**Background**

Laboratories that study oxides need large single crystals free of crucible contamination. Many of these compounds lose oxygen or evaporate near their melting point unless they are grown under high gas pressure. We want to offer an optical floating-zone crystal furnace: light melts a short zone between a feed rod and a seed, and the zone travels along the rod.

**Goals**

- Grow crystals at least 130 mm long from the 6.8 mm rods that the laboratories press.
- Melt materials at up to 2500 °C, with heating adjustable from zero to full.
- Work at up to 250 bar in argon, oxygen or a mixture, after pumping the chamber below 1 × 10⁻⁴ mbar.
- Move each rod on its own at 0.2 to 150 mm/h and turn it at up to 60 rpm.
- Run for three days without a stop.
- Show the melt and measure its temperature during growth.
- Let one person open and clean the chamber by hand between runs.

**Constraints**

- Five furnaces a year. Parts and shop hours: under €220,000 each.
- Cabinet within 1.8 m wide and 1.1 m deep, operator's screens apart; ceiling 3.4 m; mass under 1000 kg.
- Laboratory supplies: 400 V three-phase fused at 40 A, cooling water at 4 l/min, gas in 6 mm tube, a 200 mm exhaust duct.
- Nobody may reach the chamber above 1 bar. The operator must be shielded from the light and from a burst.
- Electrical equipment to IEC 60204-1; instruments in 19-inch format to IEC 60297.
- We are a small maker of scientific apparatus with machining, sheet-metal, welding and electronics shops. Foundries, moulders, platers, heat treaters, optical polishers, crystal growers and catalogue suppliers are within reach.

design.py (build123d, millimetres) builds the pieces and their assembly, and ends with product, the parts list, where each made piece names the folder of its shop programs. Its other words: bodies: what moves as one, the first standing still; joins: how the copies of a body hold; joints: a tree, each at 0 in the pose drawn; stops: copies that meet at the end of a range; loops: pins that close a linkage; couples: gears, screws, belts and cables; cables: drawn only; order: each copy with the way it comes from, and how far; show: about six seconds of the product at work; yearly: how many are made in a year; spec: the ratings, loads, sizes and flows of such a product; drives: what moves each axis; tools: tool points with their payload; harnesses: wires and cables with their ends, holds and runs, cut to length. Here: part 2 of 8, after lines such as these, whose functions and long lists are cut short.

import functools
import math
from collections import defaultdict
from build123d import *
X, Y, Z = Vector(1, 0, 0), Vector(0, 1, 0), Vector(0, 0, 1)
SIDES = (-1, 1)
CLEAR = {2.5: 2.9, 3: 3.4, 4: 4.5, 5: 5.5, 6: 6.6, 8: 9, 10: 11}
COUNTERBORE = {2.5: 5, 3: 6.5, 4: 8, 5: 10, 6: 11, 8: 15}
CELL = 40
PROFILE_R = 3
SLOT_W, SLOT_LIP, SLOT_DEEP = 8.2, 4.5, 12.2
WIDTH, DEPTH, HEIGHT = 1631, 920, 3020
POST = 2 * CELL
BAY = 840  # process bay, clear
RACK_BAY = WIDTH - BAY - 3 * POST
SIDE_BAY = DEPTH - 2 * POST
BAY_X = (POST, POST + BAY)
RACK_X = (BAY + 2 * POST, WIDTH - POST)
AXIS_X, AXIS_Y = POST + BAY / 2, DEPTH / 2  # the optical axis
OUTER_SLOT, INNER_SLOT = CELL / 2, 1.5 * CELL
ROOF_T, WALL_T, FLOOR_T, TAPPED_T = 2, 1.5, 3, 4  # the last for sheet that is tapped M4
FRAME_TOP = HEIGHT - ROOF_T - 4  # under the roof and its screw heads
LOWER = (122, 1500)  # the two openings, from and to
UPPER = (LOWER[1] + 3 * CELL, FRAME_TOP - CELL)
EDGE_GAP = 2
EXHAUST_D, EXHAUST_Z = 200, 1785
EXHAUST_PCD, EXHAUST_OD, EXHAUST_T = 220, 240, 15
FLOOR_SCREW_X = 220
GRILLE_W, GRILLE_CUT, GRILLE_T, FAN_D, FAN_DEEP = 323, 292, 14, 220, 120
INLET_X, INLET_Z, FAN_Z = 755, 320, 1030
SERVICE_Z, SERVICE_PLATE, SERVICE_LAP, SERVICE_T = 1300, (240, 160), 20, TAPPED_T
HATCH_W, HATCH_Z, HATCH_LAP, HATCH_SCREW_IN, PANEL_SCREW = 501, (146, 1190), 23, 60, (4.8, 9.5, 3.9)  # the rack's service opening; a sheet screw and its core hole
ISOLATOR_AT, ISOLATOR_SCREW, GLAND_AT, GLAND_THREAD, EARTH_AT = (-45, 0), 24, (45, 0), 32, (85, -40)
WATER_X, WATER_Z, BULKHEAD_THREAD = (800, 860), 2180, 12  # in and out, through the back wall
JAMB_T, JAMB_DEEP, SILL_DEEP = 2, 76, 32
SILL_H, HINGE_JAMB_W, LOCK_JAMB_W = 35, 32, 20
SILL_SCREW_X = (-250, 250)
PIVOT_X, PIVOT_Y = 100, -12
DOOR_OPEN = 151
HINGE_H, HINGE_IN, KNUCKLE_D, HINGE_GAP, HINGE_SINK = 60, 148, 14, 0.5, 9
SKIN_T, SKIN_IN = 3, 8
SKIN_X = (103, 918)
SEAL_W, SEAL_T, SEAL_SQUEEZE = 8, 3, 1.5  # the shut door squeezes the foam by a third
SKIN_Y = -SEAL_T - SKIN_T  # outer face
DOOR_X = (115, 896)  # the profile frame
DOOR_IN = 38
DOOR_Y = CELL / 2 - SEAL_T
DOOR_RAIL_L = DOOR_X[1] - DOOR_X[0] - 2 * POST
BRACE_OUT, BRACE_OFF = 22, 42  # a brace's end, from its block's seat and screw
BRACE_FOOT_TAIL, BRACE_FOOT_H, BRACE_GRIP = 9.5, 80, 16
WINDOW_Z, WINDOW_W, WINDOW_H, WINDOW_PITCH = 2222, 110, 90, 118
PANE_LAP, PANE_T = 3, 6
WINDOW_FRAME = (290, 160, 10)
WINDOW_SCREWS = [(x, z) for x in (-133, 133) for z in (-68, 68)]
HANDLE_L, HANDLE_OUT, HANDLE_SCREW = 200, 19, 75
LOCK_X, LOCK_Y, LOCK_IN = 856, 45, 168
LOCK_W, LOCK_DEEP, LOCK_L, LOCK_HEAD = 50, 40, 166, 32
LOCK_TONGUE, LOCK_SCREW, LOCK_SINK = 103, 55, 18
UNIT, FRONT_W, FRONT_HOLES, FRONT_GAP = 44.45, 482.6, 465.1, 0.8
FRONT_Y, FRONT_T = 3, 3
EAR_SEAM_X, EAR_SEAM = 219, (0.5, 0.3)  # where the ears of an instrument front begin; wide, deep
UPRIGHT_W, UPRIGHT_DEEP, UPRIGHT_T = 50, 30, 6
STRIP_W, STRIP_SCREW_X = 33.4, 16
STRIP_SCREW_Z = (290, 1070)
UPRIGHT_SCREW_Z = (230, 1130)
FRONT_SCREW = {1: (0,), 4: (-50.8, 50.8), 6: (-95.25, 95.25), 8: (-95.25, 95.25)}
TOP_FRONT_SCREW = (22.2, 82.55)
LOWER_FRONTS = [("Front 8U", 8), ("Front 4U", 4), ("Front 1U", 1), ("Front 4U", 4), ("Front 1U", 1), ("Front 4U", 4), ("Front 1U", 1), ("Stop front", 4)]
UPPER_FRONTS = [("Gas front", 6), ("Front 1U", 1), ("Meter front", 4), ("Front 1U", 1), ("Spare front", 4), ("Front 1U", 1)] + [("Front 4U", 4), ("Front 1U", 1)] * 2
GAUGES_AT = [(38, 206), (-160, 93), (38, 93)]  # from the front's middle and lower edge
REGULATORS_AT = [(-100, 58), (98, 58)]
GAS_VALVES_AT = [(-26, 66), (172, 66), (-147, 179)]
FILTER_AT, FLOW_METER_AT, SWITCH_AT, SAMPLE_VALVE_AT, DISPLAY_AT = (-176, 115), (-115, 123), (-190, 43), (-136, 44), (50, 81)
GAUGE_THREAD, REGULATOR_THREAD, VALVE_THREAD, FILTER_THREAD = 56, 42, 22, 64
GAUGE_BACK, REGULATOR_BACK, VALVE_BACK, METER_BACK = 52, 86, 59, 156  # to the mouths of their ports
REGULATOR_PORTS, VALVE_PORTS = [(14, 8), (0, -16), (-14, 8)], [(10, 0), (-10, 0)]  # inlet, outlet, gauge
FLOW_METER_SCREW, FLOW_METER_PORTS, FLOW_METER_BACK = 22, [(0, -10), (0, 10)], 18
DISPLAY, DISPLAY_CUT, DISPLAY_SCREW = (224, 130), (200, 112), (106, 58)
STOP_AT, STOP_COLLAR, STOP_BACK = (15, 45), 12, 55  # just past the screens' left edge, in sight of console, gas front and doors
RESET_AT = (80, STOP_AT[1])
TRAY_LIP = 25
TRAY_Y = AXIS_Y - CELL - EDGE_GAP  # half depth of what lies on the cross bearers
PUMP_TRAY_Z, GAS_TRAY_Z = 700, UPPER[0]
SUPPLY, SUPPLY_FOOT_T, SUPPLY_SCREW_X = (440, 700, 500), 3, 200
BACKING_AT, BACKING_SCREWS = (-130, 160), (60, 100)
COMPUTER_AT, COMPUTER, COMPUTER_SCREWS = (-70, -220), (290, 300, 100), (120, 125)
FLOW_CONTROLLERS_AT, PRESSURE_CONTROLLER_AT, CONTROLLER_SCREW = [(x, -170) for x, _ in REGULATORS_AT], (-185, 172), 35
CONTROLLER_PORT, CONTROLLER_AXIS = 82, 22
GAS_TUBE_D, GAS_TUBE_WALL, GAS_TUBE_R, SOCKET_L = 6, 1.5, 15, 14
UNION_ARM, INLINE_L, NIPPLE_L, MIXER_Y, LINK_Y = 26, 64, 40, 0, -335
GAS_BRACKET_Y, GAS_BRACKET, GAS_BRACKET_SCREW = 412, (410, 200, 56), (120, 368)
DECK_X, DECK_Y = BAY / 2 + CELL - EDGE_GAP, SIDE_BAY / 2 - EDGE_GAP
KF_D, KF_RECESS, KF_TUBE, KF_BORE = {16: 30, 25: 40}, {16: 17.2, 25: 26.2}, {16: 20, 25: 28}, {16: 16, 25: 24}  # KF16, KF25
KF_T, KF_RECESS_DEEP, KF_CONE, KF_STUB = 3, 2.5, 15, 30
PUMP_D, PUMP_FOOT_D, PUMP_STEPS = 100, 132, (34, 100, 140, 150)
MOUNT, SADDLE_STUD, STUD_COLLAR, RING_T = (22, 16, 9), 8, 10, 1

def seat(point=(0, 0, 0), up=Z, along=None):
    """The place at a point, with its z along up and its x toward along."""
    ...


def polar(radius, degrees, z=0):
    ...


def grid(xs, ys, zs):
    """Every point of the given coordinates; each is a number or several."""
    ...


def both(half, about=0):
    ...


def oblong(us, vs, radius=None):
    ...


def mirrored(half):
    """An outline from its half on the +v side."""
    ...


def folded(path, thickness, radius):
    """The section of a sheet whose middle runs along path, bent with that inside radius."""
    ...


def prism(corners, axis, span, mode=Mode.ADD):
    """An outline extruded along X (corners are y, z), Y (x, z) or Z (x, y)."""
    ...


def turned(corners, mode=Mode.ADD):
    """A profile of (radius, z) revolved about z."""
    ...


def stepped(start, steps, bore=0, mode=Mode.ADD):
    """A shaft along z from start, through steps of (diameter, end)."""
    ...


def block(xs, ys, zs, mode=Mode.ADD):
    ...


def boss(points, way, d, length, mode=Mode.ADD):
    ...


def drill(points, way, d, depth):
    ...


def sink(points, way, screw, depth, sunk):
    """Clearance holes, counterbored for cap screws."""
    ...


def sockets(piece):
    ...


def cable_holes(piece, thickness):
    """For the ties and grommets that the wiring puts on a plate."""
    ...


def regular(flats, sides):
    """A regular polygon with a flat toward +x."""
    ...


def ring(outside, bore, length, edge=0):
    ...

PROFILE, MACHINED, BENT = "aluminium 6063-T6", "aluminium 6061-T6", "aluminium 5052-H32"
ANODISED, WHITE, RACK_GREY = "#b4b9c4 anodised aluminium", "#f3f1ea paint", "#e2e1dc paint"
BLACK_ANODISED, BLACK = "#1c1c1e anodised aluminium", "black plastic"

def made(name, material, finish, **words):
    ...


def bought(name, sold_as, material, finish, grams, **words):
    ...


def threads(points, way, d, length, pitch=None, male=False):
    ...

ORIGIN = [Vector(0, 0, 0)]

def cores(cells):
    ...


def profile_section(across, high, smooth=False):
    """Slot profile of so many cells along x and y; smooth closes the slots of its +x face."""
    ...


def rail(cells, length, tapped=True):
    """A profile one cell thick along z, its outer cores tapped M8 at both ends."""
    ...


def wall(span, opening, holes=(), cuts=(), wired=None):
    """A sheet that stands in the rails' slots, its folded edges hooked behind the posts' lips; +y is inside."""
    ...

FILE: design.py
EXHAUST_SCREWS = [polar(EXHAUST_PCD / 2, 45 + 90 * k) for k in range(4)]
SERVICE_CUT = [size - 2 * SERVICE_LAP for size in SERVICE_PLATE]
SERVICE_SCREWS = grid(*[both((size - SERVICE_LAP) / 2) for size in SERVICE_PLATE], 0)
HATCH_SCREWS = grid(both((HATCH_W + HATCH_LAP) / 2), 0, (HATCH_Z[0] + HATCH_SCREW_IN, sum(HATCH_Z) / 2, HATCH_Z[1] - HATCH_SCREW_IN))


@made("Lower side wall", "steel DC01", WHITE)
def make_lower_side_wall():
    return wall(SIDE_BAY, LOWER)


@made("Console wall", "steel DC01", WHITE)
def make_console_wall():
    return wall(SIDE_BAY, LOWER, wired="Console wall")


@made("Upper side wall", "steel DC01", WHITE)
def make_upper_side_wall():
    return wall(SIDE_BAY, UPPER)


@made("Lower partition", "steel DC01", WHITE)
def make_lower_partition():
    return wall(SIDE_BAY, LOWER, wired="Lower partition")


@made("Upper partition", "steel DC01", WHITE)
def make_upper_partition():
    return wall(SIDE_BAY, UPPER, wired="Upper partition")


@made("Lower back wall", "steel DC01", WHITE)
def make_lower_back_wall():
    return wall(BAY, LOWER, cuts=[(AXIS_X - INLET_X, INLET_Z, GRILLE_CUT, GRILLE_CUT)])


@made("Upper back wall", "steel DC01", WHITE)
def make_upper_back_wall():
    return wall(BAY, UPPER, [(0, EXHAUST_Z, EXHAUST_D)] + [(p.X, EXHAUST_Z + p.Y, CLEAR[6]) for p in EXHAUST_SCREWS] + [(AXIS_X - x, WATER_Z, BULKHEAD_THREAD + 0.5) for x in WATER_X])


@made("Lower rack wall", "steel DC01", WHITE)
def make_lower_rack_wall():
    holes = [(p.X, SERVICE_Z + p.Y, CLEAR[4]) for p in SERVICE_SCREWS] + [(p.X, p.Z, PANEL_SCREW[2]) for p in HATCH_SCREWS]
    return wall(RACK_BAY, LOWER, holes, [(0, sum(HATCH_Z) / 2, HATCH_W, HATCH_Z[1] - HATCH_Z[0]), (0, SERVICE_Z, *SERVICE_CUT)])


@made("Rack back panel", "steel DC01", WHITE)
def make_rack_back_panel():  # comes off with filter and fan, and lays open the switchgear, the terminals and the lamp supply's studs
    with BuildPart() as part:
        prism(oblong(both(HATCH_W / 2 + HATCH_LAP), inset(HATCH_Z, -HATCH_LAP), 5), Y, (0, WALL_T))
        for z in (INLET_Z, FAN_Z):
            prism(oblong(both(GRILLE_CUT / 2), both(GRILLE_CUT / 2, z), 1), Y, (0, WALL_T), Mode.SUBTRACT)
        drill(HATCH_SCREWS, Y, CLEAR[5], WALL_T)
    return part.part


@bought("Panel screw", "pan head sheet screw ST4.8 x 9.5, serrated under the head for earthing", "mild steel", "zinc steel", 2.4, threads=threads(ORIGIN, -Z, *PANEL_SCREW[:2], -1.6, male=True))
def make_panel_screw():
    d, length, _ = PANEL_SCREW
    with BuildPart() as part:
        turned([(0, -length), (1.6, -length), (d / 2, 2 - length), (d / 2, 0), (d, 0), (d, 3.7, 2), (0, 3.7)])
        prism(regular(4, 6), Z, (1.5, 3.7), Mode.SUBTRACT)
    return part.part


@made("Upper rack wall", "steel DC01", WHITE)
def make_upper_rack_wall():
    return wall(RACK_BAY, UPPER, cuts=[(0, GAS_TRAY_Z + FLOOR_T + GAS_BRACKET[1] / 2, *GAS_BRACKET[:2])])


@made("Exhaust flange", MACHINED, "aluminium")
def make_exhaust_flange():  # takes the laboratory's 200 duct
    with BuildPart() as part:
        stepped(0, [(EXHAUST_OD, EXHAUST_T)], EXHAUST_D)
        with PolarLocations(EXHAUST_PCD / 2, 8):
            Hole(3)
    return part.part


def grille(fan):  # its back seats on z = 0
    neck = GRILLE_CUT / 2 - 0.5
    with BuildPart() as part:
        block(both(GRILLE_W / 2), both(GRILLE_W / 2), (0, GRILLE_T))
        chamfer(part.edges().group_by(Axis.Z)[-1], 6)
        block(both(neck), both(neck), (-18, 0))
        prism([(v, u) for u, v in mirrored([(-WALL_T, neck + 1), (-10, neck)])], Y, both(20))  # catches
        block(both(neck - 2), both(neck - 2), (-16, GRILLE_T - 4), Mode.SUBTRACT)
        with Locations((0, 0, GRILLE_T)), GridLocations(1, 12, 1, 23):
            Box(GRILLE_CUT - 20, 6, GRILLE_T, mode=Mode.SUBTRACT)
        if fan:
            block(both(FAN_D / 2 + 4), both(FAN_D / 2 + 4), (-FAN_DEEP, -18))
        drill(ORIGIN, -Z, FAN_D, FAN_DEEP)
        if fan:
            boss([(0, 0, -FAN_DEEP)], Z, 58, 60)
            with Locations((0, 0, 2 - FAN_DEEP)), PolarLocations(0, 2, 45, 180):
                Box(FAN_D + 4, 6, 4)
            sockets("Rack fan")
    return part.part


@bought("Inlet filter", "flat inlet filter, snap-in, cut-out 292", "ABS V0", "light grey plastic", 780)
def make_inlet_filter():
    return grille(False)


@bought("Rack fan", "flat filter fan, snap-in, cut-out 292, extracting 550 m3/h, 230 V 65 W", "ABS V0", "light grey plastic", 3200)
def make_rack_fan():  # it draws 420 m3/h past the lamp supply; 1.8 kW warm that by 13 K
    return grille(True)


ISOLATOR_SCREWS = grid(both(ISOLATOR_SCREW), both(ISOLATOR_SCREW), 0)
ISOLATOR = "main switch 40 A 400 V, 3-pole, lockable, plate 64 x 64"


def isolator_entries(side):
    return grid((-14, 0, 14), side * 29, -35)


@made("Service plate", "steel DC01", "zinc steel")
def make_service_plate():
    with BuildPart() as part:
        prism(oblong(*[both(size / 2) for size in SERVICE_PLATE], 5), Z, (-SERVICE_T, 0))
        drill(SERVICE_SCREWS, -Z, 4, SERVICE_T)
        drill([GLAND_AT], -Z, GLAND_THREAD + 0.5, SERVICE_T)
        drill([EARTH_AT], -Z, CLEAR[6], SERVICE_T)
        with Locations(ISOLATOR_AT):
            drill(ORIGIN, -Z, 12, SERVICE_T)
            drill(ISOLATOR_SCREWS, -Z, CLEAR[4], SERVICE_T)
    return part.part


@bought("Isolator body", ISOLATOR, "PA6", BLACK, 170, threads=threads([p - Z * SERVICE_T for p in ISOLATOR_SCREWS], -Z, 4, 12))
def make_isolator_body():
    with BuildPart() as part:
        prism(oblong(both(29), both(29), 3), Z, (-SERVICE_T - 50, -SERVICE_T))
        drill(ISOLATOR_SCREWS, -Z, 4, SERVICE_T + 12)
        drill(ORIGIN, -Z, 6.1, 20)
        for side in SIDES:
            drill(isolator_entries(side), Y * -side, 8, 8)
    return part.part


@bought("Isolator plate", ISOLATOR, "ABS", "yellow plastic", 20)
def make_isolator_plate():
    with BuildPart() as part:
        prism(oblong(both(32), both(32), 4), Z, (0, 6))
        drill(ISOLATOR_SCREWS, Z, CLEAR[4], 6)
        drill(ORIGIN, Z, 8, 6)
    return part.part


@bought("Isolator knob", ISOLATOR, "PA6", "red plastic", 16)
def make_isolator_knob():
    with BuildPart() as part:
        stepped(-20, [(6, 6.2), (38, 12)])
        prism(oblong(both(5), both(22), 4), Z, (12, 32))
    return part.part


@bought("Mains gland", "cable gland M32 x 1.5 for an 18 mm cable, nylon", "PA6", "light grey plastic", 32, threads=threads(ORIGIN, -Z, GLAND_THREAD, 11, 1.5, male=True))
def make_mains_gland():
    with BuildPart() as part:
        turned([(0, -11), (GLAND_THREAD / 2, -11), (GLAND_THREAD / 2, 35, 6), (0, 35)])
        for span in ((0, 8), (12, 27)):
            prism(regular(36, 6), Z, span)
        Hole(9)
    return part.part


def lock_nut(flats, thread, high):
    with BuildPart() as part:
        prism(regular(flats, 6), Z, (0, high))
        Hole(thread / 2)
    return part.part


@bought("Gland nut", "locknut M32 x 1.5, nylon", "PA6", "light grey plastic", 5.5, threads=threads(ORIGIN, Z, GLAND_THREAD, 7, 1.5))
def make_gland_nut():
    return lock_nut(41, GLAND_THREAD, 7)


@bought("Bulkhead union", "bulkhead compression union for 6 mm tube, M12 x 1, 316, 400 bar", "stainless steel 316", "stainless", 50, threads=threads(ORIGIN, -Z, BULKHEAD_THREAD, 32, 1, male=True))
def make_bulkhead_union():
    with BuildPart() as part:
        stepped(-32, [(BULKHEAD_THREAD, 0), (11, 14)])
        for flats, span in ((17, (0, 6)), (14, (13, 26))):
            prism(regular(flats, 6), Z, span)
        stepped(-32, [(GAS_TUBE_D, SOCKET_L - 32), (4, UNION_ARM - SOCKET_L), (GAS_TUBE_D, UNION_ARM)], mode=Mode.SUBTRACT)
    return part.part


@bought("Bulkhead nut", "locknut M12 x 1, 316", "stainless steel 316", "stainless", 5.5, threads=threads(ORIGIN, Z, BULKHEAD_THREAD, 5, 1))
def make_bulkhead_nut():
    return lock_nut(17, BULKHEAD_THREAD, 5)


ROOF_SCREWS = grid((BAY_X[0] + POST, WIDTH / 2, RACK_X[1] - POST), (OUTER_SLOT, DEPTH - OUTER_SLOT), FRAME_TOP)
FLOOR_SCREWS = grid(both(FLOOR_SCREW_X), both(AXIS_Y - INNER_SLOT), 0)
TRAY_SCREWS = FLOOR_SCREWS[::3]  # a tray lies on two bearers, with a screw in each
SUPPLY_SCREWS, SUPPLY_TRAY_SCREWS = grid(both(SUPPLY_SCREW_X), INNER_SLOT - AXIS_Y, 0), grid(0, AXIS_Y - INNER_SLOT, 0)


@made("Roof", "steel DC01", WHITE)
def make_roof():
    with BuildPart() as part:
        prism(oblong((0, WIDTH), (0, DEPTH), PROFILE_R), Z, (FRAME_TOP, FRAME_TOP + ROOF_T))
        drill(ROOF_SCREWS, Z, CLEAR[6], ROOF_T)
    return part.part


# ---- Door jambs, hinges and locks
def jamb_section(wide, deep):
    return folded([(wide, JAMB_T / 2), (JAMB_T / 2, JAMB_T / 2), (JAMB_T / 2, deep)], JAMB_T, JAMB_T)


def inset(opening, by):
    return (opening[0] + by, opening[1] - by)


def lock_screw_heights(opening):
    return [z for middle in inset(opening, LOCK_IN) for z in both(LOCK_SCREW, middle)]


@made("Sill", BENT, WHITE)
def make_sill():
    with BuildPart() as part:
        prism(jamb_section(SILL_H, SILL_DEEP), Z, both(BAY / 2 - 0.5))
        drill(grid(0, OUTER_SLOT, SILL_SCREW_X), X, CLEAR[6], JAMB_T)
    return part.part


def hinge_jamb(opening):
    with BuildPart() as part:
        prism(jamb_section(HINGE_JAMB_W, JAMB_DEEP), Z, inset(opening, SILL_H + 0.5))
        for z in inset(opening, HINGE_IN):
            block((0, HINGE_JAMB_W), (0, 3 * JAMB_T), both(HINGE_H / 2 + 1, z), Mode.SUBTRACT)
            drill(grid(0, (OUTER_SLOT, INNER_SLOT), z), X, CLEAR[6], JAMB_T)
    return part.part


def lock_jamb(opening):
    with BuildPart() as part:
        prism([(-u, *rest) for u, *rest in jamb_section(LOCK_JAMB_W, JAMB_DEEP)], Z, inset(opening, SILL_H + 0.5))
        drill(grid(0, INNER_SLOT, lock_screw_heights(opening)), -X, CLEAR[6], JAMB_T)
    return part.part


@made("Lower hinge jamb", BENT, WHITE)
def make_lower_hinge_jamb():
    return hinge_jamb(LOWER)


@made("Upper hinge jamb", BENT, WHITE)
def make_upper_hinge_jamb():
    return hinge_jamb(UPPER)


@made("Lower lock jamb", BENT, WHITE)
def make_lower_lock_jamb():
    return lock_jamb(LOWER)


@made("Upper lock jamb", BENT, WHITE)
def make_upper_lock_jamb():
    return lock_jamb(UPPER)


HINGE = f"profile door hinge 60 high, die-cast zinc, pin 6, stop at {DOOR_OPEN} degrees"
FIXED_LEAF_T, DOOR_LEAF_T = PIVOT_X - POST - JAMB_T, DOOR_X[0] - PIVOT_X


def hinge_leaf(side, thick, long):
    """A leaf with its knuckle; the heels of the two leaves meet when the door is open."""
    heel = math.tan(math.radians(90 - DOOR_OPEN / 2))
    prism([(side * HINGE_GAP / 2, -heel * HINGE_GAP / 2), (side * thick, -heel * thick), (side * thick, long), (side * HINGE_GAP / 2, long, 3)], Z, both(HINGE_H / 2))
    Cylinder(KNUCKLE_D / 2, HINGE_H)


@bought("Hinge fixed leaf", HINGE, "zinc", "#6b6a66 paint", 260)
def make_hinge_fixed_leaf():
    with BuildPart() as part:
        hinge_leaf(-1, FIXED_LEAF_T, INNER_SLOT + 10 - PIVOT_Y)
        stepped(-HINGE_H / 4, [(KNUCKLE_D + 0.6, HINGE_H / 4 + 0.2)], 6, Mode.SUBTRACT)
        sink(grid(0, (OUTER_SLOT - PIVOT_Y, INNER_SLOT - PIVOT_Y), 0), -X, 6, FIXED_LEAF_T, HINGE_SINK)
    return part.part


@bought("Hinge door leaf", HINGE, "zinc", "#6b6a66 paint", 150)
def make_hinge_door_leaf():
    with BuildPart() as part:
        hinge_leaf(1, DOOR_LEAF_T, DOOR_Y + 12 - PIVOT_Y)
        drill(grid(0, 0, (-HINGE_H / 2, HINGE_H / 4)), Z, KNUCKLE_D + 0.6, HINGE_H / 4)
        Hole(3.05)
        sink(grid(0, DOOR_Y - PIVOT_Y, both(HINGE_H / 4)), X, 6, DOOR_LEAF_T, HINGE_SINK)
    return part.part


LOCK_SCREWS = grid(-LOCK_W / 2, INNER_SLOT - LOCK_Y, both(LOCK_SCREW))
LOCK_SPACER_T = BAY_X[1] - JAMB_T - LOCK_X - LOCK_W / 2


@bought("Door lock", "safety door switch 50 x 198, locking 2500 N, 24 V", "pa6-gf30", "#b9bcb6 plastic", 600)
def make_door_lock():
    with BuildPart() as part:
        prism(oblong(both(LOCK_W / 2), both(LOCK_L / 2), 4), Y, (0, LOCK_DEEP))
        block(both(LOCK_HEAD / 2), (0, LOCK_DEEP), (LOCK_L / 2, LOCK_L / 2 + LOCK_HEAD))
        block(both(11), (0, LOCK_DEEP - 5), both(2.5, LOCK_TONGUE), Mode.SUBTRACT)
        for side in SIDES:
            sink([Vector(side * p.X, p.Y, p.Z) for p in LOCK_SCREWS], X * side, 6, LOCK_W / 2, LOCK_SINK)
        drill(ORIGIN, Y, 30, 4)
        sockets("Door lock")
    return part.part


@bought("Door lock release", "safety door switch 50 x 198, locking 2500 N, 24 V", "pa6-gf30", BLACK, 10)
def make_door_lock_release():
    with BuildPart() as part:
        boss([(0, 4, 0)], -Y, 30, 7)
        block(both(1), (-3, -1), both(9), Mode.SUBTRACT)
    return part.part


@made("Lock spacer", MACHINED, "aluminium")
def make_lock_spacer():
    with BuildPart() as part:
        block((LOCK_W / 2, LOCK_W / 2 + LOCK_SPACER_T), (0, 30), both(LOCK_SCREW + 15))
        drill(LOCK_SCREWS, X, CLEAR[6], LOCK_W + LOCK_SPACER_T)
    return part.part


@bought("Lock tongue", "actuator tongue for safety door switch, with foot", "stainless steel", "stainless", 40)
def make_lock_tongue():
    with BuildPart() as part:
        prism(oblong(both(28), both(11), 4), Y, (0, 3))
        block(both(8), (3, 38), both(1.5))
        drill(grid(cores(2), 0, 0), Y, CLEAR[4], 3)
    return part.part


# ---- Doors
def brace_rise(opening):
    return (opening[1] - opening[0]) / 2 - DOOR_IN - CELL - BRACE_OUT - BRACE_OFF


def stile(opening):
    """Its smooth face, +x, looks into the cabinet."""
    low, high = inset(opening, DOOR_IN)
    with BuildPart() as part:
        extrude(Plane.XY.offset(low) * profile_section(1, 2, smooth=True), amount=high - low)
        drill(grid(0, -CELL, inset(opening, DOOR_IN + OUTER_SLOT)), Y, 6.5, POST)  # key holes
        drill(grid(CELL / 2, cores(2), inset(opening, LOCK_IN - LOCK_TONGUE)), -X, 4, SLOT_LIP)
    return part.part


@made("Lower stile", PROFILE, ANODISED)
def make_lower_stile():
    return stile(LOWER)


@made("Upper stile", PROFILE, ANODISED)
def make_upper_stile():
    return stile(UPPER)


@made("Door rail", PROFILE, ANODISED)
def make_door_rail():
    return rail(1, DOOR_RAIL_L)


@made("Lower brace", PROFILE, ANODISED)
def make_lower_brace():
    return rail(1, brace_rise(LOWER) * math.sqrt(2))


@made("Upper brace", PROFILE, ANODISED)
def make_upper_brace():
    return rail(1, brace_rise(UPPER) * math.sqrt(2))


BRACE_FACE = CELL / 2 * math.sqrt(0.5)


def brace_block(sides):
    """Sits on a slot with x along it, and offers a 45 degree face to each brace."""
    face = [(BRACE_OFF + BRACE_FACE, 0), (BRACE_OFF + BRACE_FACE, BRACE_OUT - BRACE_FACE), (BRACE_OFF - BRACE_FACE, BRACE_OUT + BRACE_FACE)]
    back = [(-x, z) for x, z in face[::-1]] if len(sides) == 2 else [(16, BRACE_OUT + BRACE_FACE + 12, 9), (16, BRACE_FOOT_H), (-BRACE_FOOT_TAIL, BRACE_FOOT_H), (-BRACE_FOOT_TAIL, 0)]
    with BuildPart() as part:
        prism(face + back, Y, both(CELL / 2))
        sink([(0, 0, BRACE_FOOT_H)], -Z, 6, BRACE_FOOT_H, BRACE_FOOT_H - BRACE_GRIP)
        for side in sides:
            end, way = Vector(side * BRACE_OFF, 0, BRACE_OUT), Vector(-side, 0, -1).normalized()
            drill([end], way, CLEAR[8], CELL)
            drill([end + way * 10], way, COUNTERBORE[8], CELL)
    return part.part


@made("Brace apex", MACHINED, BLACK_ANODISED)
def make_brace_apex():
    return brace_block(SIDES)


@made("Brace foot", MACHINED, BLACK_ANODISED)
def make_brace_foot():
    return brace_block((1,))


def stile_screws(opening):
    """On the free stile, the handle's screws hold the skin between the corners."""
    hinged, free = inset(DOOR_X, OUTER_SLOT)
    return grid((hinged, free), SKIN_Y, inset(opening, DOOR_IN + INNER_SLOT)) + grid(hinged, SKIN_Y, sum(opening) / 2)


def door_rail_screws(opening):
    return grid(sum(DOOR_X) / 2, SKIN_Y, inset(opening, DOOR_IN + OUTER_SLOT))


def handle_screws(opening):
    return grid(DOOR_X[1] - INNER_SLOT, SKIN_Y, both(HANDLE_SCREW, handle_height(opening)))


def handle_height(opening):
    return opening[0] + 250 if opening is UPPER else opening[1] - 350


def skin(opening):
    with BuildPart() as part:
        prism(oblong(SKIN_X, inset(opening, SKIN_IN), 2), Y, (SKIN_Y, -SEAL_T))
        for z in inset(opening, HINGE_IN):
            block((PIVOT_X, DOOR_X[0] + 0.5), (SKIN_Y, 0), both(HINGE_H / 2 + 1, z), Mode.SUBTRACT)
        drill(stile_screws(opening) + door_rail_screws(opening) + handle_screws(opening), Y, CLEAR[6], SKIN_T)
        if opening is UPPER:
            for x in both(WINDOW_PITCH / 2, AXIS_X):
                prism(oblong(both(WINDOW_W / 2, x), both(WINDOW_H / 2, WINDOW_Z), 3), Y, (SKIN_Y, 0), Mode.SUBTRACT)
            drill([(AXIS_X + x, SKIN_Y, WINDOW_Z + z) for x, z in WINDOW_SCREWS], Y, CLEAR[6], SKIN_T)
    return part.part


@made("Lower door skin", BENT, WHITE)
def make_lower_door_skin():
    return skin(LOWER)


@made("Upper door skin", BENT, WHITE)
def make_upper_door_skin():
    return skin(UPPER)


def door_seal(opening):
    """Round the skin's edge, from hinge to hinge."""
    with BuildPart() as part:
        block(SKIN_X, (-SEAL_T, SEAL_SQUEEZE), inset(opening, SKIN_IN))
        block(inset(SKIN_X, SEAL_W), (-SEAL_T, SEAL_SQUEEZE), inset(opening, SKIN_IN + SEAL_W), Mode.SUBTRACT)
        block((PIVOT_X, DOOR_X[0]), (-SEAL_T, SEAL_SQUEEZE), inset(opening, HINGE_IN - HINGE_H / 2 - 1), Mode.SUBTRACT)
    return part.part


def hinge_seal(opening):
    with BuildPart() as part:
        block((SKIN_X[0], SKIN_X[0] + SEAL_W), (-SEAL_T, SEAL_SQUEEZE), inset(opening, HINGE_IN + HINGE_H / 2 + 1))
    return part.part


@bought("Lower door seal", "self-adhesive soft EPDM foam tape 8 x 4.5, 3175 long", "foam", "black rubber", 16)
def make_lower_door_seal():
    return door_seal(LOWER)


@bought("Upper door seal", "self-adhesive soft EPDM foam tape 8 x 4.5, 3155 long", "foam", "black rubber", 16)
def make_upper_door_seal():
    return door_seal(UPPER)


@bought("Lower hinge seal", "self-adhesive soft EPDM foam tape 8 x 4.5, 1020 long", "foam", "black rubber", 5)
def make_lower_hinge_seal():
    return hinge_seal(LOWER)


@bought("Upper hinge seal", "self-adhesive soft EPDM foam tape 8 x 4.5, 1000 long", "foam", "black rubber", 5)
def make_upper_hinge_seal():
    return hinge_seal(UPPER)


@made("Window frame", MACHINED, WHITE)
def make_window_frame():
    wide, high, thick = WINDOW_FRAME
    with BuildPart() as part:
        prism(oblong(both(wide / 2), both(high / 2), 3), Z, (0, thick))
        prism(oblong(both(WINDOW_PITCH / 2 + WINDOW_W / 2 + PANE_LAP + 0.5), both(WINDOW_H / 2 + PANE_LAP + 0.5), 3), Z, (0, PANE_T), Mode.SUBTRACT)
        for x in both(WINDOW_PITCH / 2):
            prism(oblong(both(WINDOW_W / 2, x), both(WINDOW_H / 2), 3), Z, (0, thick), Mode.SUBTRACT)
        drill(WINDOW_SCREWS, Z, 6, thick)
    return part.part


@bought("Window pane", "laminated protective filter glass 116 x 96 x 6", "glass", "clear", 165)
def make_window_pane():
    with BuildPart() as part:
        prism(oblong(both(WINDOW_W / 2 + PANE_LAP), both(WINDOW_H / 2 + PANE_LAP), 3), Z, (0, PANE_T))
    return part.part


@made("Door handle", BENT, BLACK_ANODISED)
def make_door_handle():
    with BuildPart() as part:
        prism(folded([(12, 1), (-18, 1), (-18, HANDLE_OUT - 1), (-45, HANDLE_OUT - 1)], JAMB_T, JAMB_T), Y, both(HANDLE_L / 2))
        drill(grid(0, both(HANDLE_SCREW), 0), Z, CLEAR[6], JAMB_T)
    return part.part


# ---- Rack fronts
def front_rows(opening):
    """Each front's name, lower edge and screw heights."""
    z, rows = opening[0], []
    for name, units in LOWER_FRONTS if opening is LOWER else UPPER_FRONTS:
        rows.append((name, z, [z + units * UNIT / 2 + off for off in FRONT_SCREW[units]]))
        z += units * UNIT
    return rows + [("Lower top front" if opening is LOWER else "Upper top front", z, [z + off for off in TOP_FRONT_SCREW])]


def upright(opening, side):
    """An angle on a post's inner face, tapped for the fronts."""
    post, face = side * RACK_BAY / 2, FRONT_Y + FRONT_T
    with BuildPart() as part:
        block((post, post - side * UPRIGHT_W), (face, face + UPRIGHT_T), inset(opening, 1))
        block((post, post - side * UPRIGHT_T), (face, face + UPRIGHT_DEEP), inset(opening, 1))
        drill(grid(post, OUTER_SLOT, [opening[0] + z for z in UPRIGHT_SCREW_Z]), X * -side, CLEAR[6], UPRIGHT_T)
        drill(grid(side * FRONT_HOLES / 2, face, [z for row in front_rows(opening) for z in row[2]]), Y, 6, UPRIGHT_T)
        drill(grid(post - side * STRIP_SCREW_X, face, [opening[0] + z for z in STRIP_SCREW_Z]), Y, 6, UPRIGHT_T)
    return part.part


@made("Lower left upright", PROFILE, "aluminium")
def make_lower_left_upright():
    return upright(LOWER, -1)


@made("Lower right upright", PROFILE, "aluminium")
def make_lower_right_upright():
    return upright(LOWER, 1)


@made("Upper left upright", PROFILE, "aluminium")
def make_upper_left_upright():
    return upright(UPPER, -1)


@made("Upper right upright", PROFILE, "aluminium")
def make_upper_right_upright():
    return upright(UPPER, 1)


def rack_strip(opening):
    with BuildPart() as part:
        block((0, STRIP_W), both(FRONT_T / 2), inset(opening, FRONT_GAP / 2))
        drill(grid(STRIP_SCREW_X, -FRONT_T / 2, [opening[0] + z for z in STRIP_SCREW_Z]), Y, CLEAR[6], FRONT_T)
    return part.part


@made("Lower rack strip", BENT, WHITE)
def make_lower_rack_strip():
    return rack_strip(LOWER)


@made("Upper rack strip", BENT, WHITE)
def make_upper_rack_strip():
    return rack_strip(UPPER)


def front_plate(high, screws):
    """A 19 inch front, its face on z = 0 and its lower edge on the x axis."""
    prism(oblong(both(FRONT_W / 2), inset((0, high), FRONT_GAP / 2), 1), Z, (-FRONT_T, 0))
    drill(grid(both(FRONT_HOLES / 2), screws, 0), -Z, 7, FRONT_T)


def unit_plate(units):
    front_plate(units * UNIT, [units * UNIT / 2 + off for off in FRONT_SCREW[units]])


def ear_seams(units):
    return [((x, 0, 0), (x, units * UNIT, 0)) for x in both(EAR_SEAM_X)]


def instrument_plate(units):  # ears and plate are one, with the seam engraved
    unit_plate(units)
    for (x, low, _), (_, high, _) in ear_seams(units):
        block(both(EAR_SEAM[0] / 2, x), (low, high), (-EAR_SEAM[1], 0), Mode.SUBTRACT)


@made("Front 1U", BENT, RACK_GREY)
def make_front_1u():
    with BuildPart() as part:
        unit_plate(1)
    return part.part


@made("Front 4U", BENT, RACK_GREY)
def make_front_4u():
    with BuildPart() as part:
        unit_plate(4)
    return part.part


@made("Stop front", BENT, RACK_GREY)
def make_stop_front():
    with BuildPart() as part:
        unit_plate(4)
        drill([STOP_AT, RESET_AT], -Z, VALVE_THREAD + 0.5, FRONT_T)
    return part.part


@made("Front 8U", BENT, RACK_GREY)
def make_front_8u():
    with BuildPart() as part:
        unit_plate(8)
    return part.part


@made("Lower top front", BENT, RACK_GREY)
def make_lower_top_front():
    with BuildPart() as part:
        front_plate(LOWER[1] - front_rows(LOWER)[-1][1], TOP_FRONT_SCREW)
    return part.part


@made("Upper top front", BENT, RACK_GREY)
def make_upper_top_front():
    with BuildPart() as part:
        front_plate(UPPER[1] - front_rows(UPPER)[-1][1], TOP_FRONT_SCREW)
    return part.part


@made("Spare front", BENT, RACK_GREY)
def make_spare_front():
    with BuildPart() as part:
        instrument_plate(4)
    return part.part


@made("Gas front", BENT, RACK_GREY)
def make_gas_front():
    with BuildPart() as part:
        instrument_plate(6)
        for places, thread in ((GAUGES_AT, GAUGE_THREAD), (REGULATORS_AT, REGULATOR_THREAD), (GAS_VALVES_AT, VALVE_THREAD)):
            drill(places, -Z, thread + 0.5, FRONT_T)
    return part.part


DISPLAY_SCREWS = grid(both(DISPLAY_SCREW[0]), both(DISPLAY_SCREW[1]), 0)
FLOW_METER_SCREWS = grid(0, both(FLOW_METER_SCREW), 0)


@made("Meter front", BENT, RACK_GREY)
def make_meter_front():
    with BuildPart() as part:
        instrument_plate(4)
        drill([FILTER_AT], -Z, FILTER_THREAD + 0.5, FRONT_T)
        drill([SWITCH_AT, SAMPLE_VALVE_AT], -Z, VALVE_THREAD + 0.5, FRONT_T)
        with Locations(FLOW_METER_AT):
            drill(FLOW_METER_SCREWS, -Z, CLEAR[4], FRONT_T)
            drill(FLOW_METER_PORTS, -Z, 8, FRONT_T)
        with Locations(DISPLAY_AT):
            block(both(DISPLAY_CUT[0] / 2), both(DISPLAY_CUT[1] / 2), (-FRONT_T, 0), Mode.SUBTRACT)
            drill(DISPLAY_SCREWS, -Z, CLEAR[4], FRONT_T)
    return part.part


# ---- Instruments of the fronts: the panel's face is z = 0, and a ring nut holds each but the flow meter and the display, which are screwed on
def barrel_thread(d):
    return threads(ORIGIN, -Z, d, 14, 1.5, male=True)


def ring_nut_thread(d, male=False):
    return threads(ORIGIN, Z, d, 6, 1.5, male)

def tube_ports(mouths, way, reach):
    """Compression ends for 6 mm tube, whose bores run on along way as far as reach."""
    with Locations(*[seat(mouth, way) for mouth in mouths]):
        add(lock_nut(14, GAS_TUBE_D, SOCKET_L - 1))
    boss(mouths, way, 11, SOCKET_L + 6)
    drill(mouths, way, GAS_TUBE_D, SOCKET_L)
    drill(mouths, way, 4, reach)


GAUGE = "panel pressure gauge 63, 0 to 400 bar, back entry, cleaned for oxygen"
REGULATOR = "panel pressure regulator 400 bar, stainless, cleaned for oxygen"
GAS_VALVE = "panel needle valve 400 bar, 6 mm tube, cleaned for oxygen"
SAMPLE_VALVE = "panel metering valve 10 bar, 6 mm tube, knob 48"
SAMPLE_FILTER = "panel gas filter 84 with sight window"


def dial_case(outside, window, thread):
    turned([(0, -32), (thread / 2 - 1, -32), (thread / 2 - 1, -14), (thread / 2, -14), (thread / 2, 0), (outside / 2, 0), (outside / 2, 7, 1.5), (window / 2, 7), (window / 2, 2), (0, 2)])


@bought("Gauge case", GAUGE, "stainless steel", "#26262a paint", 190, threads=barrel_thread(GAUGE_THREAD))
def make_gauge_case():
    with BuildPart() as part:
        dial_case(64, 57, GAUGE_THREAD)
        tube_ports([(0, 0, -GAUGE_BACK)], Z, 24)
        stepped(2, [(6, 6)])
        prism([(-17, -16), (-16, -17), (8, 5), (5, 8)], Z, (4.5, 5.5))  # the hand, at zero
    return part.part


@bought("Gauge dial", GAUGE, "aluminium", "white paint", 10)
def make_gauge_dial():
    with BuildPart() as part:
        stepped(2, [(57, 4)], 6)
        with Locations((0, 0, 4)), PolarLocations(24.5, 9, -45, 270, endpoint=True):
            Box(5, 0.8, 0.6, mode=Mode.SUBTRACT)
    return part.part


@bought("Gauge nut", "ring nut M56 x 1.5", "brass", "nickel", 30, threads=ring_nut_thread(GAUGE_THREAD))
def make_gauge_nut():
    return ring(GAUGE_THREAD + 8, GAUGE_THREAD, 6)


def back_ports(ports, back):
    tube_ports([(*port, -back) for port in ports], Z, 24)
    drill([(0, 0, 24 - back)], Z, 2 * math.hypot(*ports[0]) + 4, 3)


def valve_barrel(d, thread, ports, back):
    """It comes through the panel from behind."""
    stepped(16 - back, [(d, -FRONT_T), (thread, 6)])
    drill([(0, 0, 6)], -Z, 8.1, 18)
    back_ports(ports, back)


def fluted_knob(d, high):
    turned([(0, -12), (4, -12), (4, 7), (d / 2, 7), (d / 2, high, 3), (0, high)])
    drill([polar(d / 2 + 2, 45 * k, 5) for k in range(8)], Z, 8, high)


@bought("Regulator body", REGULATOR, "stainless steel 316L", "stainless", 1100, threads=ring_nut_thread(REGULATOR_THREAD, True))
def make_regulator_body():
    with BuildPart() as part:
        valve_barrel(52, REGULATOR_THREAD, REGULATOR_PORTS, REGULATOR_BACK)
    return part.part


@bought("Regulator knob", REGULATOR, "ABS", "#3a3a3a plastic", 50)
def make_regulator_knob():
    with BuildPart() as part:
        fluted_knob(48, 36)
    return part.part


@bought("Regulator nut", "ring nut M42 x 1.5", "brass", "nickel", 25, threads=ring_nut_thread(REGULATOR_THREAD))
def make_regulator_nut():
    return ring(REGULATOR_THREAD + 8, REGULATOR_THREAD, 6)


@bought("Gas valve body", GAS_VALVE, "stainless steel 316L", "stainless", 320, threads=ring_nut_thread(VALVE_THREAD, True))
def make_gas_valve_body():
    with BuildPart() as part:
        valve_barrel(36, VALVE_THREAD, VALVE_PORTS, VALVE_BACK)
    return part.part


@bought("Gas valve handle", GAS_VALVE, "aluminium", "aluminium", 20)
def make_gas_valve_handle():
    with BuildPart() as part:
        stepped(-12, [(8, 7), (24, 13)])
        prism(oblong(both(5), (-24, 14), 4), Z, (13, 26))
    return part.part


@bought("Panel nut", "ring nut M22 x 1.5", "brass", "nickel", 12, threads=ring_nut_thread(VALVE_THREAD))
def make_panel_nut():
    return ring(VALVE_THREAD + 8, VALVE_THREAD, 6)


@bought("Sample valve body", SAMPLE_VALVE, "stainless steel 316L", "stainless", 320, threads=ring_nut_thread(VALVE_THREAD, True))
def make_sample_valve_body():
    with BuildPart() as part:
        valve_barrel(36, VALVE_THREAD, VALVE_PORTS, VALVE_BACK)
    return part.part


@bought("Sample valve knob", SAMPLE_VALVE, "ABS", "#7d7a78 plastic", 45)
def make_sample_valve_knob():
    with BuildPart() as part:
        fluted_knob(48, 30)
    return part.part


@bought("Sample filter case", SAMPLE_FILTER, "aluminium", BLACK_ANODISED, 300, threads=barrel_thread(FILTER_THREAD))
def make_sample_filter_case():
    with BuildPart() as part:
        dial_case(84, 64, FILTER_THREAD)
        back_ports(VALVE_PORTS, GAUGE_BACK)
    return part.part


@bought("Sample filter disc", SAMPLE_FILTER, "glass", "white plastic", 20)
def make_sample_filter_disc():
    with BuildPart() as part:
        stepped(2, [(64, 5)])
    return part.part


@bought("Filter nut", "ring nut M64 x 1.5", "brass", "nickel", 35, threads=ring_nut_thread(FILTER_THREAD))
def make_filter_nut():
    return ring(FILTER_THREAD + 8, FILTER_THREAD, 6)


@bought("Meter switch", "lit piezo switch 32 square, 22 mm, 24 V", "PC", "#96324a plastic", 30, threads=barrel_thread(VALVE_THREAD))
def make_meter_switch():
    with BuildPart() as part:
        prism(oblong(both(16), both(16), 2), Z, (0, 5))
        prism(oblong(both(13), both(13), 2), Z, (5, 8))
        stepped(-35, [(VALVE_THREAD - 2, -14), (VALVE_THREAD, 0)])
    return part.part


@bought("Flow meter", "variable-area flow meter 0.1 to 1 l/min, panel mounting", "acrylic", "#2a2a2a plastic", 40, threads=threads(FLOW_METER_SCREWS, Z, 4, 7))
def make_flow_meter():
    with BuildPart() as part:
        prism(oblong(both(7), both(30), 4), Z, (0, 14))
        boss(FLOW_METER_PORTS, -Z, GAS_TUBE_D, FLOW_METER_BACK)
        drill([(*port, 7) for port in FLOW_METER_PORTS], -Z, 3, FLOW_METER_BACK + 7)
        drill([(0, -13, 7)], Y, 5, 26)
        drill(FLOW_METER_SCREWS, Z, 4, 7)
    return part.part


OXYGEN_METER = "panel oxygen meter with 9 inch display, 24 V 25 W"


@bought("Oxygen meter", OXYGEN_METER, "ABS", BLACK, 1800, threads=threads(DISPLAY_SCREWS, Z, 4, 6))
def make_oxygen_meter():  # it draws its sample by a pump of its own
    with BuildPart() as part:
        prism(oblong(both(DISPLAY[0] / 2), both(DISPLAY[1] / 2), 2), Z, (0, 8))
        block(both(DISPLAY_CUT[0] / 2 - 0.5), both(DISPLAY_CUT[1] / 2 - 0.5), (-140, 0))
        block(both(DISPLAY[0] / 2 - 10), both(DISPLAY[1] / 2 - 6), (6, 8), Mode.SUBTRACT)
        drill(DISPLAY_SCREWS, Z, 4, 6)
        back_ports(VALVE_PORTS, METER_BACK)
        sockets("Oxygen meter")
    return part.part


@bought("Oxygen meter display", OXYGEN_METER, "glass", "#eeece8 plastic", 120)
def make_oxygen_meter_display():
    with BuildPart() as part:
        block(both(DISPLAY[0] / 2 - 11), both(DISPLAY[1] / 2 - 7), (6, 7.5))
    return part.part


# ---- Trays and what stands on them
def pattern(halves, z=0):
    return grid(both(halves[0]), both(halves[1]), z)


def lipped(axis, wide, long, tab, thick):
    """A sheet on z = 0 with two edges folded down along axis, and a flat tab over each bearer; all sizes but thick are halves."""
    edge, middle = wide - thick / 2, thick / 2
    prism(folded([(-edge, -TRAY_LIP), (-edge, middle), (edge, middle), (edge, -TRAY_LIP)], thick, thick), axis, both(long))
    block(both(tab[0]), both(tab[1]), (0, thick))


def rack_tray(piece, screws=TRAY_SCREWS):
    wide = RACK_BAY / 2 - EDGE_GAP
    with BuildPart() as part:
        lipped(Y, wide, DECK_Y, (wide - 10, TRAY_Y), FLOOR_T)
        drill(screws, Z, CLEAR[6], FLOOR_T)
        for _, at, points, screw in TRAY_LOADS[piece]:
            drill([p + Vector(at) for p in points], Z, CLEAR[screw], FLOOR_T)
        cable_holes(piece, FLOOR_T)
    return part.part


CONTROLLER_SCREWS = grid(0, both(CONTROLLER_SCREW), 0)
GAS_BRACKET_SCREWS = grid(both(GAS_BRACKET_SCREW[0]), GAS_BRACKET_SCREW[1], 0)
TRAY_LOADS = {
    "Supply tray": [],
    "Pump tray": [("Backing pump", BACKING_AT, pattern(BACKING_SCREWS), 6), ("Computer", COMPUTER_AT, pattern(COMPUTER_SCREWS)[::3], 4)],
    "Gas tray": [("Gas bracket", (0, 0), GAS_BRACKET_SCREWS, 4), ("Pressure controller", PRESSURE_CONTROLLER_AT, CONTROLLER_SCREWS, 4)]
    + [("Flow controller", at, CONTROLLER_SCREWS, 4) for at in FLOW_CONTROLLERS_AT],
}


@made("Supply tray", "galvanised steel DX51D", "zinc steel")
def make_supply_tray():
    return rack_tray("Supply tray", SUPPLY_SCREWS + SUPPLY_TRAY_SCREWS)


@made("Pump tray", "galvanised steel DX51D", "zinc steel")
def make_pump_tray():
    return rack_tray("Pump tray")


@made("Gas tray", "galvanised steel DX51D", "zinc steel")
def make_gas_tray():
    return rack_tray("Gas tray")


SUPPLY_STUDS = grid(-130, SUPPLY[1] / 2 + STUD_COLLAR, (SUPPLY[2] - 40, SUPPLY[2] - 90))


def lead_studs(collars):
    """M8 terminals toward +y, for the lamp's leads."""
    boss(collars, -Y, 18, STUD_COLLAR)
    boss(collars, Y, 8, 16)


@bought("Lamp supply", "xenon lamp supply, 400 V three-phase 6.5 kW, 80 to 160 A at 32 V", "steel", "grey paint", 90000)
def make_lamp_supply():  # the two front screws of its tray hold its foot; it slides out between the uprights
    wide, deep, high = SUPPLY
    with BuildPart() as part:
        prism(oblong(both(wide / 2), (0, high), 6), Y, both(deep / 2))
        with Locations(*grid(0, -deep / 2, [60 + 30 * k for k in range(10)])):
            Box(wide - 80, 8, 12, mode=Mode.SUBTRACT)  # louvres
        drill(grid(both(100), deep / 2, 150), -Y, 150, 6)  # fans
        lead_studs(SUPPLY_STUDS)
        sockets("Lamp supply")
        block(both(wide / 2 - 6), (-TRAY_Y, 0), (0, SUPPLY_FOOT_T))
        drill(SUPPLY_SCREWS, Z, CLEAR[6], SUPPLY_FOOT_T)
    return part.part


def kf_back(size, radius):
    return KF_T + (KF_D[size] / 2 - radius) * math.tan(math.radians(KF_CONE))


def kf_flange(size, length):
    """On its tube, its face on z = 0 looking down."""
    rim, recess, tube, bore = (sizes[size] / 2 for sizes in (KF_D, KF_RECESS, KF_TUBE, KF_BORE))
    turned([(bore, KF_RECESS_DEEP), (recess, KF_RECESS_DEEP), (recess, 0), (rim, 0), (rim, KF_T), (tube, kf_back(size, tube)), (tube, length), (bore, length)])


@bought("Hose flange", "KF16 end of a corrugated stainless vacuum hose", "stainless steel 304", "stainless", 36)
def make_hose_flange():
    with BuildPart() as part:
        kf_flange(16, KF_STUB)
    return part.part


BACKING_INLET, TURBO_OUTLET = Pos(0, 65, 197), seat((76, 0, PUMP_STEPS[1] - 22), X)
BACKWARD = seat((0, 0, 0), -Z)


@bought("Backing pump", "dry scroll pump 3 m3/h, KF16, 230 V 120 W", "aluminium", "grey paint", 8000, threads=threads(pattern(BACKING_SCREWS), Z, 6, 10))
def make_backing_pump():
    inlet = BACKING_INLET * BACKWARD * make_hose_flange()
    with BuildPart() as part:
        block(both(75), both(115), (0, 30))
        boss([(0, -115, 90)], Y, 130, 130)
        boss([(0, 15, 90)], Y, 158, 100)
        add(inlet)
        block((50, 85), both(25, -50), both(20, 90))
        sockets("Backing pump")
        drill(pattern(BACKING_SCREWS), Z, 6, 10)
    return part.part


@bought("Computer", "fanless industrial computer, 24 V 90 W", "aluminium", BLACK_ANODISED, 5000, threads=threads(pattern(COMPUTER_SCREWS), Z, 4, 10))
def make_computer():
    wide, deep, high = COMPUTER
    with BuildPart() as part:
        block(both(wide / 2), both(deep / 2), (0, high))
        with Locations((0, 0, high)), GridLocations(20, 1, 14, 1):
            Box(12, deep, 30, mode=Mode.SUBTRACT)
        drill(pattern(COMPUTER_SCREWS), Z, 4, 10)
        sockets("Computer")
    return part.part


def gas_controller(coil):
    """Flow block along y with a 6 mm tube fitting at each end."""
    with BuildPart() as part:
        block(both(25), both(55), (0, 45))
        block(both(14), (-55, 8), (45, 145))
        boss([(0, 33, 45)], Z, 40, coil)
        boss([(0, -63, CONTROLLER_AXIS)], Y, 18, 126)
        for side in SIDES:
            tube_ports([(0, side * CONTROLLER_PORT, CONTROLLER_AXIS)], Y * -side, CONTROLLER_PORT)
        drill(CONTROLLER_SCREWS, Z, 4, 10)
        sockets("Flow controller")
    return part.part


@bought("Flow controller", "mass flow controller 400 bar, 1 l/min, 24 V 8 W", "stainless steel 316L", "stainless", 2400, threads=threads(CONTROLLER_SCREWS, Z, 4, 10))
def make_flow_controller():
    return gas_controller(70)


@bought("Pressure controller", "back-pressure controller 400 bar, 24 V 8 W", "stainless steel 316L", "stainless", 2600, threads=threads(CONTROLLER_SCREWS, Z, 4, 10))
def make_pressure_controller():
    return gas_controller(90)


# ---- Gas lines on the gas tray, cleaned for oxygen
def panel_port(at, back, port=(0, 0)):
    """The bottom of a socket behind the gas front."""
    return Vector(at[0] + port[0], FRONT_Y + back - SOCKET_L - AXIS_Y, at[1] + port[1])


def at_y(point, y):
    return Vector(point.X, y, point.Z)


def hairpin(start, end):
    return [start, at_y(start, LINK_Y), at_y(end, LINK_Y), end]


def dogleg(start, end, straight, angle):
    """Toward +y, stepping over at that angle after the first straight."""
    knee = start + Y * straight
    return [start, knee, at_y(end, knee.Y + (at_y(end, 0) - at_y(start, 0)).length / math.tan(math.radians(angle))), end]


UNION_SEAT, CONTROLLER_SEAT, BULKHEAD_SEAT_Y = UNION_ARM - SOCKET_L, CONTROLLER_PORT - SOCKET_L, GAS_BRACKET_Y - 32 + SOCKET_L
FEED_AXIS, EXHAUST_AXIS = [Vector(*at, FLOOR_T + CONTROLLER_AXIS) for at in (FLOW_CONTROLLERS_AT[0], PRESSURE_CONTROLLER_AT)]
GAS_LINES = [Pos(x - FEED_AXIS.X, 0) for x, _ in FLOW_CONTROLLERS_AT]  # argon and oxygen are piped alike
MIXER = Vector(sum(x for x, _ in FLOW_CONTROLLERS_AT) / 2, MIXER_Y, FEED_AXIS.Z)
SAMPLE_TEE = EXHAUST_AXIS + Y * (CONTROLLER_SEAT + INLINE_L - SOCKET_L + NIPPLE_L + UNION_SEAT)
RETURN_CROSS = EXHAUST_AXIS - Y * (CONTROLLER_SEAT + NIPPLE_L + UNION_SEAT)
VALVE_INLETS, VALVE_OUTLETS = [[panel_port(at, VALVE_BACK, port) for at in GAS_VALVES_AT] for port in VALVE_PORTS]
REGULATOR_INLET, REGULATOR_OUTLET, REGULATOR_TAP = [panel_port(REGULATORS_AT[0], REGULATOR_BACK, port) for port in REGULATOR_PORTS]
CHAMBER_GAUGE, LINE_GAUGE = [panel_port(at, GAUGE_BACK) for at in GAUGES_AT[:2]]
VENT_CROSS = VALVE_INLETS[2] + Y * (NIPPLE_L + UNION_SEAT)
RELIEF = RETURN_CROSS + X * (UNION_SEAT + INLINE_L - SOCKET_L)
LONG_TUBES = VALVE_INLETS[:2] + VALVE_OUTLETS[2:]
SAMPLE_OUTLET = Vector(DISPLAY_AT[0] + VALVE_PORTS[0][0], 0, VENT_CROSS.Z)
BULKHEADS = [at_y(p, GAS_BRACKET_Y) for p in LONG_TUBES + [EXHAUST_AXIS, RELIEF + X * 48, SAMPLE_OUTLET]]  # argon, oxygen, vent, exhaust, relief, sample
ROUTES = {
    "Valve link": hairpin(VALVE_OUTLETS[0], REGULATOR_INLET),
    "Gauge link": hairpin(REGULATOR_TAP, LINE_GAUGE),
    "Feed tube": dogleg(REGULATOR_OUTLET, FEED_AXIS - Y * CONTROLLER_SEAT, 80, 30),
    "Mixer tube": [FEED_AXIS + Y * (CONTROLLER_SEAT + INLINE_L - SOCKET_L), at_y(FEED_AXIS, MIXER_Y), MIXER - X * UNION_SEAT],
    "Return tube": dogleg(VENT_CROSS + Y * UNION_SEAT, RETURN_CROSS - Y * UNION_SEAT, 150, 45),
    "Gauge tube": [VENT_CROSS + Z * UNION_SEAT, VENT_CROSS + Z * 2 * UNION_ARM, at_y(CHAMBER_GAUGE, VENT_CROSS.Y), CHAMBER_GAUGE],
    "Relief tube": [RELIEF, at_y(BULKHEADS[4], RELIEF.Y), at_y(BULKHEADS[4], BULKHEAD_SEAT_Y)],
}
GAS_TUBE, GAS_TUBE_BORE = ("stainless steel 316L", "stainless"), GAS_TUBE_D - 2 * GAS_TUBE_WALL


@made("Gas bracket", "steel DC01", "zinc steel")
def make_gas_bracket():
    (wide, high, foot), back = GAS_BRACKET, GAS_BRACKET_Y - TAPPED_T / 2
    with BuildPart() as part:
        prism(folded([(GAS_BRACKET_Y - foot, TAPPED_T / 2), (back, TAPPED_T / 2), (back, high)], TAPPED_T, TAPPED_T), X, both(wide / 2))
        drill([p - Z * FLOOR_T for p in BULKHEADS], -Y, BULKHEAD_THREAD + 0.5, TAPPED_T)
        drill(GAS_BRACKET_SCREWS, Z, 4, TAPPED_T)
    return part.part


def bent_tube(name):
    route = ROUTES[name]
    with BuildPart() as part:
        with BuildLine():
            FilletPolyline(*route, radius=GAS_TUBE_R)
        with BuildSketch(Plane(route[0], z_dir=route[1] - route[0])):
            Circle(GAS_TUBE_D / 2)
            Circle(GAS_TUBE_BORE / 2, mode=Mode.SUBTRACT)
        sweep()
    return part.part


@made("Valve link", *GAS_TUBE)
def make_valve_link():
    return bent_tube("Valve link")


@made("Gauge link", *GAS_TUBE)
def make_gauge_link():
    return bent_tube("Gauge link")


@made("Feed tube", *GAS_TUBE)
def make_feed_tube():
    return bent_tube("Feed tube")


@made("Mixer tube", *GAS_TUBE)
def make_mixer_tube():
    return bent_tube("Mixer tube")


@made("Return tube", *GAS_TUBE)
def make_return_tube():
    return bent_tube("Return tube")


@made("Gauge tube", *GAS_TUBE)
def make_gauge_tube():
    return bent_tube("Gauge tube")


@made("Relief tube", *GAS_TUBE)
def make_relief_tube():
    return bent_tube("Relief tube")


@made("Long tube", *GAS_TUBE)
def make_long_tube():
    return ring(GAS_TUBE_D, GAS_TUBE_BORE, BULKHEAD_SEAT_Y - LONG_TUBES[0].Y)


@made("Nipple", *GAS_TUBE)
def make_nipple():
    return ring(GAS_TUBE_D, GAS_TUBE_BORE, NIPPLE_L)


def union(ways):
    with BuildPart() as part:
        Box(13, 13, 13)
        for way in ways:
            tube_ports([way * UNION_ARM], -way, UNION_ARM)
    return part.part


@bought("Union tee", "compression tee for 6 mm tube, 316, 400 bar", "stainless steel 316", "stainless", 65)
def make_union_tee():
    return union((Z, -Z, X))


@bought("Union cross", "compression cross for 6 mm tube, 316, 400 bar", "stainless steel 316", "stainless", 85)
def make_union_cross():
    return union((Z, -Z, X, -X))


def inline_body(flats):
    """A stub of 6 mm tube from z = 0, and a compression end."""
    stepped(0, [(GAS_TUBE_D, SOCKET_L + 4)])
    prism(regular(flats, 6), Z, (SOCKET_L + 4, INLINE_L - 18))
    tube_ports([(0, 0, INLINE_L)], -Z, 30)


@bought("Check valve", "check valve for 6 mm tube, 316, soft seat, 400 bar, opens at 0.3 bar from stub to nut", "stainless steel 316", "stainless", 70)
def make_check_valve():
    with BuildPart() as part:
        inline_body(17)
        Hole(GAS_TUBE_BORE / 2)
    return part.part
